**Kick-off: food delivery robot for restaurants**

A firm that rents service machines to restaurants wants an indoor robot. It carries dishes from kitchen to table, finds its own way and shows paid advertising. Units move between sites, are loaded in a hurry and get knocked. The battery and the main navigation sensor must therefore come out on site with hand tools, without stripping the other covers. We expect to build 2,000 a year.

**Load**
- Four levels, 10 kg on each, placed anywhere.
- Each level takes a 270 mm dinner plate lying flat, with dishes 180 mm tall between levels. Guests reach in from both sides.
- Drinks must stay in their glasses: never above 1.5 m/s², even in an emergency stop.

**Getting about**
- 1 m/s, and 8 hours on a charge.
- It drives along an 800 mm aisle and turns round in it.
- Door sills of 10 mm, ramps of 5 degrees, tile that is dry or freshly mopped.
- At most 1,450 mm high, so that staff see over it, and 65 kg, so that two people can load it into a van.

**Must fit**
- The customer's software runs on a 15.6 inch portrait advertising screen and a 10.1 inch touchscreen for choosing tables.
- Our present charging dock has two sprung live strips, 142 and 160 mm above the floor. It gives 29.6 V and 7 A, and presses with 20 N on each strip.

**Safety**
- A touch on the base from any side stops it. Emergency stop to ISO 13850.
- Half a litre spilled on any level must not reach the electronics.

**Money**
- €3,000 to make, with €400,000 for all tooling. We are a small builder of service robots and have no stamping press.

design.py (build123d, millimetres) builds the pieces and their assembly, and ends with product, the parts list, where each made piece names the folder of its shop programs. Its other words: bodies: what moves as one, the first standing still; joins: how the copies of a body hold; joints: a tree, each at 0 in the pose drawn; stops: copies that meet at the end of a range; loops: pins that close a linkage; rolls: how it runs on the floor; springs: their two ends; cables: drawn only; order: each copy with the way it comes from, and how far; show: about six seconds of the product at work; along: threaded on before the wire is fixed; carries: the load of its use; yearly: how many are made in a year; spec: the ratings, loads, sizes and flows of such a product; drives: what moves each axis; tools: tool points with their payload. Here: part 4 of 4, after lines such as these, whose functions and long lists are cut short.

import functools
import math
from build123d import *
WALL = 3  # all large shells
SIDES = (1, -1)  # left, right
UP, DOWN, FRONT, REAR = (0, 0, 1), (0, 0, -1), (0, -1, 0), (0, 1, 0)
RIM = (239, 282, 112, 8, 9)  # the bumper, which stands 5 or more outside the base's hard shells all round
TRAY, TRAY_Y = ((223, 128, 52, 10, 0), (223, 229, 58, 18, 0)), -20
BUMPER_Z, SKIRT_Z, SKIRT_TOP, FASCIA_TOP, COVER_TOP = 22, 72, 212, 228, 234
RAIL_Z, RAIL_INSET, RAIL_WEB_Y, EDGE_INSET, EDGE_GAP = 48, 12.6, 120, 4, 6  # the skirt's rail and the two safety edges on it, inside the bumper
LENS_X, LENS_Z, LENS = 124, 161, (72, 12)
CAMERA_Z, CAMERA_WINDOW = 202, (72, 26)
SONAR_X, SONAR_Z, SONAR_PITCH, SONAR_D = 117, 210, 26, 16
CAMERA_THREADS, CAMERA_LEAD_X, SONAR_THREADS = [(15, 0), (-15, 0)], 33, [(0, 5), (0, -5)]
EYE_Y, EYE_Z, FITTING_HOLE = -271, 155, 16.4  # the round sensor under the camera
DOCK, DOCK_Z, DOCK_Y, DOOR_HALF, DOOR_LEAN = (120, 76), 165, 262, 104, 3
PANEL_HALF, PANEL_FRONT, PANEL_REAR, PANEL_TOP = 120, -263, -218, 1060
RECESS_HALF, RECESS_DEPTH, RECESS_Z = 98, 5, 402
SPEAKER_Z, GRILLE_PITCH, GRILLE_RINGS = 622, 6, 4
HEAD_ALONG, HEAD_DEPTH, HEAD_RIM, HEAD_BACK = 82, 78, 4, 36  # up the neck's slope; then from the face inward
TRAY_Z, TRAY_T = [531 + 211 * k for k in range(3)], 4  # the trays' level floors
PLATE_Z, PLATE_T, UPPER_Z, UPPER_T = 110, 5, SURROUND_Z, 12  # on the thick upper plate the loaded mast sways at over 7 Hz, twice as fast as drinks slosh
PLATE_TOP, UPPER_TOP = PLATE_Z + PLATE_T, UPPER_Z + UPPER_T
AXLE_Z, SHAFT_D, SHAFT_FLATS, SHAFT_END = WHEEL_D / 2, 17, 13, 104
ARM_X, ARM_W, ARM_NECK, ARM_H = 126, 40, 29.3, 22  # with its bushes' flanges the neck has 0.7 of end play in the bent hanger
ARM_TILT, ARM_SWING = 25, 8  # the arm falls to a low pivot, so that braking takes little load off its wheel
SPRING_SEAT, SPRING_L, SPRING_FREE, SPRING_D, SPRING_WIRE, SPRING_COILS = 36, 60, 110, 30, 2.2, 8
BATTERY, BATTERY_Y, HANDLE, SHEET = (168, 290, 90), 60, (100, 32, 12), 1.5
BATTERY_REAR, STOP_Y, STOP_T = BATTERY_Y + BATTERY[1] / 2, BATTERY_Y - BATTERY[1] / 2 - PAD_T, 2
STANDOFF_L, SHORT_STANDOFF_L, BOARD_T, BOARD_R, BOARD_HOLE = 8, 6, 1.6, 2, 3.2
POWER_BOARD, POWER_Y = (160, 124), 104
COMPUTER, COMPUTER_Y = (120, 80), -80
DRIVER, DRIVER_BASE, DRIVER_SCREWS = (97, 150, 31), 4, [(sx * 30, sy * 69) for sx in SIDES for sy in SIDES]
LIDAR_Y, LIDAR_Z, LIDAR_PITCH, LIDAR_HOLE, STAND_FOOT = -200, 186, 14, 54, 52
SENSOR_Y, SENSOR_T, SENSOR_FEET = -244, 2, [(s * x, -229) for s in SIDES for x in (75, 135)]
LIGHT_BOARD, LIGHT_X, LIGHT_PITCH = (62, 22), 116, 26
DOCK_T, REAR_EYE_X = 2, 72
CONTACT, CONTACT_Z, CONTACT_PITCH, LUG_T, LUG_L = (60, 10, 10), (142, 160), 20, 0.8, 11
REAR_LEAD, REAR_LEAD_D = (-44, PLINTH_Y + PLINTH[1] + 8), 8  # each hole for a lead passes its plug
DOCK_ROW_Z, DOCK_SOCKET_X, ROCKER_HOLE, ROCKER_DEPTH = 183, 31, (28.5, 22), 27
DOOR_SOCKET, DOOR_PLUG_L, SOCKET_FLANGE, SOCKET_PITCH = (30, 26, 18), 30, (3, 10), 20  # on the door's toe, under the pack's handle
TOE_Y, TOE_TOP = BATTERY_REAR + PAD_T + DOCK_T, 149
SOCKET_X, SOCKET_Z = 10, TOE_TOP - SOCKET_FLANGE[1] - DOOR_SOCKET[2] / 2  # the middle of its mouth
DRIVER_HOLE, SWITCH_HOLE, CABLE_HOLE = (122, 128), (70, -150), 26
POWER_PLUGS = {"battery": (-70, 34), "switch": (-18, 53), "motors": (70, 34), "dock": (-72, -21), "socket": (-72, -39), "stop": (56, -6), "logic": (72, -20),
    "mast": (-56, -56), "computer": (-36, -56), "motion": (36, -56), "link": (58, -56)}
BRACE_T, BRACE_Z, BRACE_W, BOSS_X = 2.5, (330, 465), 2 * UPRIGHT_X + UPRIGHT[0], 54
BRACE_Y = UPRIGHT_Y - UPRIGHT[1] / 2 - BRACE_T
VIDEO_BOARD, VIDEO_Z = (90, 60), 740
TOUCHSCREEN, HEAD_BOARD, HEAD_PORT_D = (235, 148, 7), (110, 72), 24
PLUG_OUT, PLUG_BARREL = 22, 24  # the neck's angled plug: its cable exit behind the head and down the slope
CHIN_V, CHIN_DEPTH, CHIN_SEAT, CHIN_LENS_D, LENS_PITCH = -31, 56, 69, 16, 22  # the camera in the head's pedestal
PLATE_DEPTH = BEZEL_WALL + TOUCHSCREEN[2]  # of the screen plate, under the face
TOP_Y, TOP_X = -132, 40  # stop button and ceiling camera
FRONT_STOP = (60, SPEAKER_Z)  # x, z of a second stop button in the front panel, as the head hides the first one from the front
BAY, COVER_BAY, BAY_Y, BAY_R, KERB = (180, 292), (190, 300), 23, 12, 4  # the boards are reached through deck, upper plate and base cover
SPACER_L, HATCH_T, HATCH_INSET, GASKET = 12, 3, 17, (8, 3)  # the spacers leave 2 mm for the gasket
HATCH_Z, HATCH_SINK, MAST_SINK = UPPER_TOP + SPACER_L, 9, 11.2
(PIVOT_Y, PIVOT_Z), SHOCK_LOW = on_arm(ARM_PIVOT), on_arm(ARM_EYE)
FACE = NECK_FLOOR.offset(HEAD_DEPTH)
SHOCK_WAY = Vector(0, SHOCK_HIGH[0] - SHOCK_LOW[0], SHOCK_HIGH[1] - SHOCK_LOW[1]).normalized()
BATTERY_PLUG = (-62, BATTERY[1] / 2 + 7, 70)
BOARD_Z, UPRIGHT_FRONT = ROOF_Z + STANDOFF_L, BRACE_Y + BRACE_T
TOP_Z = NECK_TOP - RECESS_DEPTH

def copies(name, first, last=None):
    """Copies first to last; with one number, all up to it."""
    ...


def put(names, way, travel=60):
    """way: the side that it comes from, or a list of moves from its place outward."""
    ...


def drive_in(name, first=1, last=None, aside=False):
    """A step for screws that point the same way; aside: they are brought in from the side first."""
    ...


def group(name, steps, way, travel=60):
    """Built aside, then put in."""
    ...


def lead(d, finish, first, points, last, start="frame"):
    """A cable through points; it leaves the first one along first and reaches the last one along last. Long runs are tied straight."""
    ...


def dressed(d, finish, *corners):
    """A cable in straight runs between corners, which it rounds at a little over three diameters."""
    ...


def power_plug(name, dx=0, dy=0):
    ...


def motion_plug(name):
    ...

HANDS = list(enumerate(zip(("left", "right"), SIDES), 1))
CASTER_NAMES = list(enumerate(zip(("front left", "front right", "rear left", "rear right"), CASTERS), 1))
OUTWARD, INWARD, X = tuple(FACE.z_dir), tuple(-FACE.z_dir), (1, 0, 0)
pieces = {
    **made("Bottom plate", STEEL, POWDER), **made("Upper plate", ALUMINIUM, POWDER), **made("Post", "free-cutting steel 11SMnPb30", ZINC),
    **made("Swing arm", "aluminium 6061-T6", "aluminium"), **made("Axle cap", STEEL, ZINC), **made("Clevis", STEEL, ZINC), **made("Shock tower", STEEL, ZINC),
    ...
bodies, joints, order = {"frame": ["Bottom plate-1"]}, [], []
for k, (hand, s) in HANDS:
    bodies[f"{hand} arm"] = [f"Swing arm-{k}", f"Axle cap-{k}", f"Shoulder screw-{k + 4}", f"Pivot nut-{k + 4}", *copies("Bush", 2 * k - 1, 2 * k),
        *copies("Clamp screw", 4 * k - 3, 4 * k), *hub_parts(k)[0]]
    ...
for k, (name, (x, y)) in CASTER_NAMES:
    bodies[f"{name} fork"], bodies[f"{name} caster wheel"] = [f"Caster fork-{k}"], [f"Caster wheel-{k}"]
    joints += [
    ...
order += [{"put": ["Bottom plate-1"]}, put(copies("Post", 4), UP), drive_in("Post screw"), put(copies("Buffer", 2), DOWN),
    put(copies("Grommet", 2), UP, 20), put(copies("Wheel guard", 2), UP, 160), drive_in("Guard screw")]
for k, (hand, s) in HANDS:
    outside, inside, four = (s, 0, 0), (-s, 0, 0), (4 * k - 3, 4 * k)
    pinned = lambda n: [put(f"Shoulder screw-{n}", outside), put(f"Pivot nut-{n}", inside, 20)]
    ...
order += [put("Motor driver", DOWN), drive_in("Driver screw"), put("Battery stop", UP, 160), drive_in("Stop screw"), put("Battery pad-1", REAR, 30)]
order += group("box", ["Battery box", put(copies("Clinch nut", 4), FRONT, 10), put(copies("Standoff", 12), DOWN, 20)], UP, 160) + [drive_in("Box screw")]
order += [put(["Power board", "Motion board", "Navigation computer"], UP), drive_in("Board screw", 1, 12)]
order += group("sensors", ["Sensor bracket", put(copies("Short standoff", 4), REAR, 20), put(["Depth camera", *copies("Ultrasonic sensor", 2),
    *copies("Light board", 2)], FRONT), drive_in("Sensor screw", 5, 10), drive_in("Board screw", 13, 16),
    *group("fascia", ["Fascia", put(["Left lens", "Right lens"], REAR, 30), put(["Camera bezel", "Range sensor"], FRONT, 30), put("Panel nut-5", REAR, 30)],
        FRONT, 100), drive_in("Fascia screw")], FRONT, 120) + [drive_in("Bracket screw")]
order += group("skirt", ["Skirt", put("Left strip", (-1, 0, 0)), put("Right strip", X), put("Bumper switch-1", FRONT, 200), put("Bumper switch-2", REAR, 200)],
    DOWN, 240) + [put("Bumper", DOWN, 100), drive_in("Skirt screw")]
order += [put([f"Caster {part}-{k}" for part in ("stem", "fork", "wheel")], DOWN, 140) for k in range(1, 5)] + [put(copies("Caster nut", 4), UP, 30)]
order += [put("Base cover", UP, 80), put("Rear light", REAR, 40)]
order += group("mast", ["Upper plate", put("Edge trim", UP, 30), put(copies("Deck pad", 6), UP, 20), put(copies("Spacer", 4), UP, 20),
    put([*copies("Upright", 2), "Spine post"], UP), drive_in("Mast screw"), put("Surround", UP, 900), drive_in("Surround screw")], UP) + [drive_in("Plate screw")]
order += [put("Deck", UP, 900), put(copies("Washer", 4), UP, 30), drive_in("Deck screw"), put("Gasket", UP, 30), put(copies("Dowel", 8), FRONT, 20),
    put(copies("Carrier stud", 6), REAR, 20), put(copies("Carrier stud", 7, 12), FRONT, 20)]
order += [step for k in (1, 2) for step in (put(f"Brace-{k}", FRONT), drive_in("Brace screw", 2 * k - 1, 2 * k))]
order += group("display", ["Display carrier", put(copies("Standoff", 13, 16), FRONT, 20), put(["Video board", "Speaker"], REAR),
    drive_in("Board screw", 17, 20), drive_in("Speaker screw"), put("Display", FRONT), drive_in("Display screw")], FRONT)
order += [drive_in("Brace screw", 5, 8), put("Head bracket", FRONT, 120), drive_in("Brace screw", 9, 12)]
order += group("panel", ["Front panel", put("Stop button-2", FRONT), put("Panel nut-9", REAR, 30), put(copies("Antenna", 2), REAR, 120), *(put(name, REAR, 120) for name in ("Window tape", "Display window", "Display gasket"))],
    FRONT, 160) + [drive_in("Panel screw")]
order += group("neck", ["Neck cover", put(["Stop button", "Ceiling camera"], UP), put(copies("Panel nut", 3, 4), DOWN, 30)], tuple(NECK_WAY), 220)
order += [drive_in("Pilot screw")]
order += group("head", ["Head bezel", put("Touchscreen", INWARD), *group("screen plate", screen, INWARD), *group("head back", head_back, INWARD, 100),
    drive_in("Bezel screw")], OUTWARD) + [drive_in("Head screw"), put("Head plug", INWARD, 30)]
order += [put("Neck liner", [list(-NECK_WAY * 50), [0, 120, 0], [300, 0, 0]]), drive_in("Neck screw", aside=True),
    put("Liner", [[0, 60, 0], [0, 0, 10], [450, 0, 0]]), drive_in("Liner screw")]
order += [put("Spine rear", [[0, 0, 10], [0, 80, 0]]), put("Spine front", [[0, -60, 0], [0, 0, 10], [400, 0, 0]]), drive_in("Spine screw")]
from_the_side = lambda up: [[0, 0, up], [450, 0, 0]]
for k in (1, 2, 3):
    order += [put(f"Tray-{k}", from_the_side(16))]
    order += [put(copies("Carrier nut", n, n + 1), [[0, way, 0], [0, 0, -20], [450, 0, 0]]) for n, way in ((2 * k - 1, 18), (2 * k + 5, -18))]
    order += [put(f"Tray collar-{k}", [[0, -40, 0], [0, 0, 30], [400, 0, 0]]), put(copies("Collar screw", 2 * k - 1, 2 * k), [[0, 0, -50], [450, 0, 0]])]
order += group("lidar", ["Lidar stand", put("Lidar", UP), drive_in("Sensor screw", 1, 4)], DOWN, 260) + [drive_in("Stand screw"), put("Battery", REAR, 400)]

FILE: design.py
order += group("dock", ["Dock panel", put(["Main switch", "Charge socket", "Dock receiver", *copies("Charging contact", 2)], REAR, 30),
    put(copies("Panel nut", 2), FRONT, 30), drive_in("Contact screw"), put(copies("Ring terminal", 2), FRONT, 40), drive_in("Terminal screw"),
    *group("door", ["Dock bracket", put("Door socket", UP, 100), drive_in("Socket screw")], FRONT), drive_in("Dock screw"),
    put(copies("Range sensor", 2, 3), REAR, 30), put(copies("Panel nut", 6, 7), FRONT, 30), put("Battery pad-2", FRONT, 30), put("Door plug", X, 120)],
    REAR, 100) + [drive_in("Door screw")]
order += [put("Hatch", from_the_side(140)), drive_in("Hatch screw", aside=True), put("Deck mat", from_the_side(140))]

# Electrics
# Battery rail: LiFePO4 pack, 25.6 V, 25 A peak -> battery leads -> power board, 30 A fuse -> switch leads -> main switch.
#   The pack counts its charge, ends the charging, and reports both and its temperature by its CAN lead to the motion board.
# Motor rail: 25.6 V, 13 A rated, 25 A peak, through the power board's two relays in series -> motor supply -> motor driver.
#   Each hub motor, with its encoder and Hall sensors: one channel of the driver, 18 A peak, by its motor cable through the hollow shaft. No friction brakes, no fans.
#   The driver's logic has its own lead, 25.6 V, 0.2 A, so the encoders go on counting; its third core is the driver's quick-stop input.
#   It ramps the wheels at 0.5 m/s2, also across a bend, and stops them at 1.2, or on a wet floor or down a ramp at 0.7 from 0.65 m/s at most. All four casters stay down to 1.9, even with 10 kg on the front half of the top tray.
# Stop: the two buttons' closed contacts lie in series, two by two, and each pair feeds one relay's coil, by the four-core stop lead. A flip-flop on the motion board holds each coil's low side.
#   Either button or the watchdog timer clears both. That opens the quick-stop input at once: the driver ramps down by itself, in 1 s from 1.2 m/s.
#   A capacitor across each coil could hold its relay for 1 to 3 s; a timer on each opens it after 1 s. Then the motor rail is cut, whatever controller and driver do, and the dynamic brake shorts the windings.
#   The flip-flops are set again one after the other, and only on "resume" at the face screen; by the link lead
#   the controller reads both pairs of contacts and the rail behind each relay, and finds a welded one.
# 12 V mast rail: converter on the power board, 3 A, 2.3 drawn: by the mast supply the head computer, which feeds touchscreen, video board and display.
# 12 V base rail: a second converter, 3 A, 1.6 drawn: navigation computer; by the motion board's lead the two light boards and the rear light.
# 5 V rail: a module on the base rail, 1 A: motion board, and from it the ultrasonic pairs, range sensors, safety edges and dock receiver, each by its own lead.
# Lidar and the lower depth camera: USB of the navigation computer. The head's depth camera, ceiling camera and speaker: head computer.
#   Driver: CAN from the motion board. All that enters the head passes its 26-pin plug, and all that reaches the battery's door the door's plug.
# Charging: dock contacts or socket, 29.6 V, 7 A -> diode and 10 A fuse on the power board -> battery. By the link lead the controller reads the volts
#   on each inlet: it knows when the contacts have met, and doesn't drive with a charger plugged in.
LEFT, RIGHT = (1, 0, 0), (-1, 0, 0)
OVER_BOARDS, OVER_KERB, UNDER_DECK, TRUNK_Y = 247, UPPER_TOP + KERB + 3.5, UPPER_TOP + 3.5, -228
COMPUTER_TOP, COMPUTER_SIDE, UP_THE_NECK = BOARD_Z + BOARD_T + 8, BOARD_Z + BOARD_T + 4, tuple(FACE.y_dir)
HEAD_PORT = lambda x, v, depth: tuple(FACE.from_local_coords((x, v, -depth)))


def up_the_mast(x):
    """Through the upper plate and over its kerb, forward under the deck and up between the uprights."""
    kerb = BAY_Y - BAY[1] / 2
    return [(x, kerb + 34, UPPER_Z + 2), (x, kerb + 10, OVER_KERB - 1), (x, kerb - 4, OVER_KERB), (x, kerb - 28, UNDER_DECK), (x, -190, UNDER_DECK),
        (x, -208, UNDER_DECK + 0.5), (x, TRUNK_Y, 299), (x, TRUNK_Y, 400)]


def into_plug(x, out):
    return [HEAD_PORT(x, -PLUG_BARREL - 14, HEAD_DEPTH + PLUG_OUT + out), HEAD_PORT(x, -PLUG_BARREL, HEAD_DEPTH + PLUG_OUT + out)]


def down_the_hole(dx, dy):
    """Through the grommet on the way to the motor driver."""
    return [(DRIVER_HOLE[0] + dx, DRIVER_HOLE[1] + dy, z) for z in (170, 135, 108)]


LOOM_PITCH, LOOM_Y, LOOM_Z, LOOM_DROP_X = 4.6, TOE_Y + DOOR_SOCKET[1] / 2, 242, 68
LOOM_TOP, EYE_BACK = LOOM_Z + LOOM_PITCH, DOCK_Y - 20


def in_loom(column, row, y):
    """A lead's place in the door's loom of three by three, where that leaves the boards."""
    return POWER_PLUGS["switch"][0] - column * LOOM_PITCH, y, LOOM_Z + row * LOOM_PITCH


def to_door_plug(column, row):
    """Across behind the boards, down beside the pack's handle and back into the plug; the bow lets the door come 100 out."""
    x, y, z = in_loom(column, row, LOOM_Y + column * LOOM_PITCH)
    drop, low = LOOM_DROP_X + row * LOOM_PITCH, SOCKET_Z - row * LOOM_PITCH
    return [(x, y, z), (drop, y, z), (drop, y, low), (SOCKET_X + DOOR_PLUG_L, y, low)]


def from_door_socket(column, row, x):
    """Out of the back of the door's socket, as far as x."""
    return [(u, LOOM_Y + column * LOOM_PITCH, SOCKET_Z - row * LOOM_PITCH) for u in (SOCKET_X - DOOR_SOCKET[0], x)]


def round_the_handle(column, row, x, z):
    """From the door's socket up the free side of the pack's handle to z, and across to x."""
    back, knee = from_door_socket(column, row, -HANDLE[0] / 2 - 10 - row * LOOM_PITCH)
    return [back, knee, (*knee[:2], z), (x, knee[1], z)]


cables = [
    # battery leads, 4 mm2, and the pack's CAN lead
    *(lead(4.5, colour, UP, [(BATTERY_PLUG[0] + dx, BATTERY_Y + BATTERY_PLUG[1], PLATE_TOP + BATTERY_PLUG[2] + 7), (BATTERY_PLUG[0] + dx, BATTERY_REAR + 7, 208),
        (-82 + dx, 192, 234), (-112 - dy, 166, 228), (-96, POWER_Y + POWER_PLUGS["battery"][1] + dy, 222), power_plug("battery", dy=dy)], LEFT)
      for colour, dx, dy in (("red", -8, 4), ("black", -1, -4))),
    lead(3, "grey", UP, [(BATTERY_PLUG[0] + 8, BATTERY_Y + BATTERY_PLUG[1], PLATE_TOP + BATTERY_PLUG[2] + 7), (BATTERY_PLUG[0] + 8, BATTERY_REAR + 7, 212),
        (-52, 180, OVER_BOARDS + 4), (-50, 52, OVER_BOARDS + 4), motion_plug("battery")], DOWN),
    # switch leads, 4 mm2: to the door's plug, and from its socket to the rocker
    *(dressed(4.5, "red", power_plug("switch", -k * LOOM_PITCH), power_plug("switch", -k * LOOM_PITCH, 22), in_loom(k, -1, 198), *to_door_plug(k, -1)) for k in SIDES),
    *(dressed(4.5, "red", *round_the_handle(0, row, 0, DOCK_ROW_Z + dz), (0, DOCK_Y + WALL - ROCKER_DEPTH, DOCK_ROW_Z + dz)) for row, dz in ((-1, -4), (0, 4))),
    # motor supply, 4 mm2, and the driver's logic supply
    *(lead(4.5, colour, LEFT, [power_plug("motors", dy=dy), (100, POWER_Y + POWER_PLUGS["motors"][1] + dy, 220), *down_the_hole(4, dy), (100, 116 + dy, 90),
        (50, 100 + dy, 90), (22 - 2 * dy, DRIVER[1] / 2 - 13, 92)], FRONT) for colour, dy in (("red", 4), ("black", -4))),
    lead(3, "red", UP, [power_plug("logic"), (84, 92, 238), (104, 116, 222), *down_the_hole(-3, -6), (98, 108, 96), (60, 90, 96), (40, DRIVER[1] / 2 - 13, 96)], FRONT),
    # CAN
    lead(4, "grey", UP, [motion_plug("driver"), (22, 50, OVER_BOARDS - 3), (80, 108, OVER_BOARDS - 1), (108, 124, 224), *down_the_hole(-4, 0), (96, 126, 88),
        (20, 108, 86), (-10, DRIVER[1] / 2 - 13, 90)], FRONT),
    # motor cables: phases, Hall sensors and encoder, in a slack loop round to the driver's front
    *(lead(7, "black", (-s, 0, 0), [(s * SHAFT_END, 0, AXLE_Z), (s * 72, -12, 70), (s * 62, -32, 60), (s * 54, -68, 46), (s * 36, -92, 56), (s * 18, -90, 76),
        (s * 12, 13 - DRIVER[1] / 2, 92)], REAR, f"{hand} arm") for _, (hand, s) in HANDS),
    # charging leads: two cores to the socket, and one to each contact
    dressed(4.5, "black", power_plug("socket"), power_plug("socket", -30), (-102, 150, LOOM_Z), in_loom(1, 0, 150), *to_door_plug(1, 0)),
    dressed(4.5, "black", *round_the_handle(1, 1, -DOCK_SOCKET_X, DOCK_ROW_Z), (-DOCK_SOCKET_X, DOCK_Y - 15, DOCK_ROW_Z)),
    *(dressed(3, colour, power_plug("dock", dy=dy), power_plug("dock", dy - 22, dy), (dy - 94, 142 - dy, LOOM_Z), in_loom(column, 0, 142 - dy), *to_door_plug(column, 0))
        for colour, dy, column in (("black", 2, -1), ("red", -2, 0))),
    *(dressed(3, colour, *from_door_socket(1, row, x), (x, DOCK_Y - 9, z), (-LUG_L - 10, DOCK_Y - 9, z), (-LUG_L, DOCK_Y + 1, z))
        for colour, row, x, z in zip(("black", "red"), (0, -1), (-45, -40), CONTACT_Z)),
    # supplies of the computer and the motion board, the link lead between the two boards, and from the motion board to the computer
    lead(3.5, "black", UP, [power_plug("computer"), (-36, 30, OVER_BOARDS - 6), (-36, -28, OVER_BOARDS - 6), (-36, COMPUTER_Y + 34, COMPUTER_TOP)], DOWN),
    *(lead(3, "grey", UP, [power_plug(here), (motion_plug(there)[0], 37, 233), motion_plug(there)], DOWN) for here, there in (("motion", "power"), ("link", "link"))),
    lead(3, "grey", UP, [motion_plug("computer"), (6, -34, 236), (12, COMPUTER_Y + 34, COMPUTER_TOP)], DOWN),
    # lidar, whose loop lets it down 260 through the plate, and depth camera
    dressed(4, "black", (12, LIDAR_Y + 30, 200), (12, -152, 200), (12, -152, 126), (-88, -164, 126), (-88, -164, 174), (-12, -140, 174), (-12, -140, COMPUTER_SIDE),
        (-12, COMPUTER_Y - 40, COMPUTER_SIDE)),
    lead(4, "black", REAR, [(CAMERA_LEAD_X, SENSOR_Y, CAMERA_Z), (34, -225, CAMERA_Z), (36, -172, CAMERA_Z), (36, -146, 214), (36, COMPUTER_Y - 40, COMPUTER_SIDE)], REAR),
    # ultrasonic pairs and light boards
    *(cable for k, (_, s) in HANDS for cable in (
        lead(3, "grey", UP, [motion_plug(f"sonar {k}"), (s * 42, -32, 242), (s * 76, -62, 238), (s * 84, -140, 220), (s * 102, -200, SONAR_Z),
            (s * (SONAR_X - SONAR_PITCH / 2), SENSOR_Y, SONAR_Z)], FRONT),
        lead(3, "grey", UP, [motion_plug(f"light {k}"), (s * 60, -30, 238), (s * 94, -60, 222), (s * 124, -120, 190), (s * 120, -200, LENS_Z),
            (s * LIGHT_X, SENSOR_Y - 4, LENS_Z)], FRONT))),
    # safety edges: the front one's lead passes between the lidar's way and the caster; the rear one's is tied to the driver's CAN lead until it is past the caster
    lead(3, "grey", UP, [motion_plug("bumper 1"), (68, -40, 234), (72, -120, 222), (*SWITCH_HOLE, 180), (*SWITCH_HOLE, 120), (*SWITCH_HOLE, 100),
        *((SWITCH_HOLE[0], y, z) for y, z in ((-190, 62), (-246, 38), (-261, 37), (11 - RIM[1], RAIL_Z + 1)))], UP),
    lead(3, "grey", UP, [motion_plug("bumper 2"), (84, 10, 236), (95, 60, 228), (104, 122, 208), *down_the_hole(-3, 6), (96, 133, 88), (46, 122, 86), (18, 130, 81),
        (4, 156, 68), (0, 246, 40), (0, 264, 37), (0, RIM[1] - 8, RAIL_Z + 1)], UP),
    # range sensors, front and rear
    lead(3, "grey", UP, [motion_plug("eye 1"), (-68, -40, 234), (-72, -120, 222), (-66, -170, 190), (-56, -222, 160), (-30, -236, EYE_Z), (-10, -235, EYE_Z),
        (0, EYE_Y + 20, EYE_Z)], FRONT),
    dressed(3, "grey", motion_plug("eye 2"), (*motion_plug("eye 2")[:2], LOOM_TOP), (46, 66, LOOM_TOP - 3), in_loom(-1, 1, 170), *to_door_plug(-1, 1)),
    dressed(3, "grey", *from_door_socket(-1, 0, -70), (-70, 223, 199), (30, 223, 199),
        *((x, y, DOCK_ROW_Z) for x, y in ((54, EYE_BACK - 9.6), (REAR_EYE_X, EYE_BACK - 9.6), (REAR_EYE_X, EYE_BACK)))),
    dressed(3, "grey", motion_plug("eye 3"), (*motion_plug("eye 3")[:2], LOOM_TOP), (-70, 160, LOOM_TOP), in_loom(1, 1, 160), *to_door_plug(1, 1)),
    dressed(3, "grey", *from_door_socket(-1, 1, -76), (-REAR_EYE_X, EYE_BACK - 10, DOCK_ROW_Z), (-REAR_EYE_X, EYE_BACK, DOCK_ROW_Z)),
    # dock receiver and rear light
    dressed(4, "grey", motion_plug("dock"), (*motion_plug("dock")[:2], LOOM_TOP), in_loom(0, 1, 120), *to_door_plug(0, 1)),
    dressed(4, "grey", *round_the_handle(0, 1, -2, 194), (DOCK_SOCKET_X, 230, DOCK_ROW_Z), (DOCK_SOCKET_X, DOCK_Y - 17, DOCK_ROW_Z)),
    lead(2.5, "grey", UP, [motion_plug("rear light"), (-28, 52, OVER_BOARDS + 4), (-36, 180, OVER_BOARDS + 4), (REAR_LEAD[0], 236, 218), (REAR_LEAD[0], 250, 219),
        (*REAR_LEAD, COVER_TOP - 5), (*REAR_LEAD, COVER_TOP + 3), (REAR_LEAD[0], REAR_LEAD[1] - 6, 246)], FRONT),
    # trunk: mast supply, network and stop lead, which goes on from the front stop button to the upper one
    lead(5, "black", UP, [power_plug("mast"), (-58, 24, OVER_BOARDS + 3), *up_the_mast(-62), (-62, TRUNK_Y, 1040), (-20, -222, 1115), *into_plug(-4, 2)], UP_THE_NECK),
    lead(5, "blue", UP, [(36, COMPUTER_Y + 34, COMPUTER_TOP), (46, -62, OVER_BOARDS + 1), *up_the_mast(54), (54, TRUNK_Y, 1040), (20, -222, 1115), *into_plug(4, 2)],
        UP_THE_NECK),
    lead(4, "yellow", UP, [power_plug("stop"), (60, 72, OVER_BOARDS + 3), *up_the_mast(64), (FRONT_STOP[0], UPRIGHT_FRONT + 3, FRONT_STOP[1] - 6.5)], UP),
    lead(4, "yellow", UP, [(FRONT_STOP[0], UPRIGHT_FRONT + 3, FRONT_STOP[1] + 6.5), (64, TRUNK_Y, 1080), (64, -186, 1180), (0, -150, 1222),
        (6.5 - TOP_X, TOP_Y, TOP_Z - 20)], RIGHT),
    # to the head's plug, speaker and ceiling camera; from the video board to the display
    lead(5, "black", UP, [(27, BRACE_Y + STANDOFF_L + BOARD_T + 4, VIDEO_Z + 30), (24, -222, 830), (10, -224, 1040), (0, -228, 1115), *into_plug(0, -4)], UP_THE_NECK),
    lead(2.5, "red", REAR, [(0, BRACE_Y + BRACE_T + 20, SPEAKER_Z), (-8, -211, 640), (-30, -211, 700), (-30, -211, 1040), (-10, -214, 1118), *into_plug(-2, 5.5)],
        UP_THE_NECK),
    lead(3, "black", DOWN, [(TOP_X, TOP_Y, TOP_Z - 20), (TOP_X - 2, TOP_Y - 12, 1222), HEAD_PORT(34, 0, HEAD_DEPTH + 30), HEAD_PORT(30, -40, HEAD_DEPTH + 28),
        HEAD_PORT(16, -54, HEAD_DEPTH + 28), *into_plug(2, 5.5)], UP_THE_NECK),
    lead(1, "white", UP, [(-9, BRACE_Y + STANDOFF_L + BOARD_T + 4, VIDEO_Z + 30), (-9, BRACE_Y + 11.5, VIDEO_Z + 47), (-9, BRACE_Y, VIDEO_Z + 52)], FRONT),
    # in the head: from its socket and from its depth camera to the computer, and on to the touchscreen
    lead(7, "black", OUTWARD, [HEAD_PORT(0, 0, HEAD_DEPTH - 18), HEAD_PORT(6, 16, 42), HEAD_PORT(11, HEAD_BOARD[1] / 2 - 6, 27)], OUTWARD),
    lead(4, "black", UP_THE_NECK, [HEAD_PORT(-CAMERA_LEAD_X, CHIN_V, CHIN_DEPTH), HEAD_PORT(-CAMERA_LEAD_X, 10, CHIN_DEPTH - 4),
        HEAD_PORT(-CAMERA_LEAD_X, HEAD_BOARD[1] / 2 - 6, 27)], OUTWARD),
    lead(1, "white", tuple(FACE.x_dir), [HEAD_PORT(HEAD_BOARD[0] / 2, 0, 19), HEAD_PORT(74, 0, 18), HEAD_PORT(80, 0, PLATE_DEPTH)], OUTWARD),
    # antenna leads
    *(lead(1.2, "black", UP, [(s * 12, COMPUTER_Y - 34, COMPUTER_TOP), (s * 22, -110, 250), (s * 32, -108, 268), *up_the_mast(s * 35)[2:], (s * 35, TRUNK_Y - 4, 490),
        (s * 35, PANEL_FRONT + RECESS_DEPTH + WALL + 0.8, 515)], FRONT) for s in SIDES),
]

product = {
    "name": "Restaurant delivery robot with advertising display",
    "yearly": 2000,
    "pieces": pieces,
    "bodies": bodies,
    "joints": joints,
    "joins": [
        *([f"Bush-{k}", f"Swing arm-{(k + 1) // 2}", "press"] for k in range(1, 5)),
        *([name, "Bottom plate-1", "snap"] for name in copies("Grommet", 2)),
        *([name, "Battery box-1", "press"] for name in copies("Clinch nut", 4)),
        *([f"Dowel-{k}", f"Upright-{(k + 3) // 4}", "press"] for k in range(1, 9)),
        *([name, sheet, "press"] for sheet, first, last in (("Battery box-1", 1, 12), ("Display carrier-1", 13, 16), ("Screen plate-1", 17, 20))
            for name in copies("Standoff", first, last)),
        *([name, "Sensor bracket-1", "press"] for name in copies("Short standoff", 4)),
        *([name, "Head shell-1", "press"] for name in copies("Insert", 4)),  # they are melted in
        *([name, "Fascia-1", "glue"] for name in ("Left lens-1", "Right lens-1", "Camera bezel-1")),
        *([name, "Skirt-1", "glue"] for name in ("Left strip-1", "Right strip-1", *copies("Bumper switch", 2))),
        *([name, "Front panel-1", "glue"] for name in copies("Antenna", 2)),
        ["Touchscreen-1", "Head bezel-1", "glue"], ["Battery pad-1", "Battery stop-1", "glue"], ["Battery pad-2", "Dock bracket-1", "glue"],
        ["Window tape-1", "Front panel-1", "glue"], ["Display window-1", "Window tape-1", "glue"], ["Display gasket-1", "Display window-1", "glue"],
        ["Rear light-1", "Base cover-1", "glue"], ["Main switch-1", "Dock panel-1", "snap"],
        ["Gasket-1", "Deck-1", "glue"], ["Edge trim-1", "Upper plate-1", "glue"], *([name, "Upper plate-1", "glue"] for name in copies("Deck pad", 6)),
        ["Deck mat-1", "Hatch-1", "rests"],
    ],
    "loops": [{"between": [f"{hand} shock rod", f"{hand} arm"], "at": [s * ARM_X, *SHOCK_LOW], "axis": X} for _, (hand, s) in HANDS],
    # Upward the arm meets its buffer, 2 mm before the shock closes; downward it hangs on the shock's rebound stop.
    "stops": [{"joint": f"{hand} suspension", "at": way * ARM_SWING, "between": [f"{name}-{k}" for name in pair]} for k, (hand, _) in HANDS
        for way, pair in ((1, ("Swing arm", "Buffer")), (-1, ("Shock rod", "Shock body")))],
    "springs": [{"copy": f"Shock spring-{k}", "from": [f"{hand} shock rod", list(Vector(s * ARM_X, *SHOCK_LOW) + SHOCK_WAY * SPRING_SEAT)],
                 "to": [f"{hand} shock", list(Vector(s * ARM_X, *SHOCK_LOW) + SHOCK_WAY * (SPRING_SEAT + SPRING_L))]} for k, (hand, s) in HANDS],
    "drives": [{"joint": f"{hand} wheel", "by": [f"Hub stator-{k}", f"Hub rotor-{k}"], "rated": 8, "peak": 15, "speed": 1200, "brake": False}
        for k, (hand, _) in HANDS],
    "rolls": {"along": FRONT, "wheels": [[f"{hand} wheel", f"Hub tyre-{k}"] for k, (hand, _) in HANDS] + [[f"{name} caster", f"Caster wheel-{k}"]
        for k, (name, _) in CASTER_NAMES]},
    "tools": [{"on": name, "at": [0, 0, z], "payload_kg": 10} for name, z in zip(["Hatch-1", *copies("Tray", 3)],
        [HATCH_Z + HATCH_T, *TRAY_Z])],
    "carries": [{"on": [name], "newtons": 100} for name in ["Hatch-1", *copies("Tray", 3)]],
    "cables": cables,
    "order": order,
    "show": [
        {"light": True, "seconds": 0.5},
        {"move": {"roll": 700}, "seconds": 2},
        {"move": {"left suspension": 6, "right suspension": 6}, "seconds": 0.4},
        {"move": {"left suspension": 0, "right suspension": 0}, "seconds": 0.4},
        {"move": {f"{name} swivel": 180 for _, (name, _) in CASTER_NAMES}, "seconds": 0.8},
        {"move": {"roll": 0}, "seconds": 2},
    ],
    "spec": {"grams": 57000, "size": [None, 2 * RIM[0], 1310], "volts": 25.6, "run_hours": 8,
             "loads": [{"on": "Tray-3", "newtons": 100, "way": DOWN, "at": [TRAY[0][0] - 20, TRAY_Y, TRAY_Z[2] + 8]}]},  # a whole load at a tray's edge
}
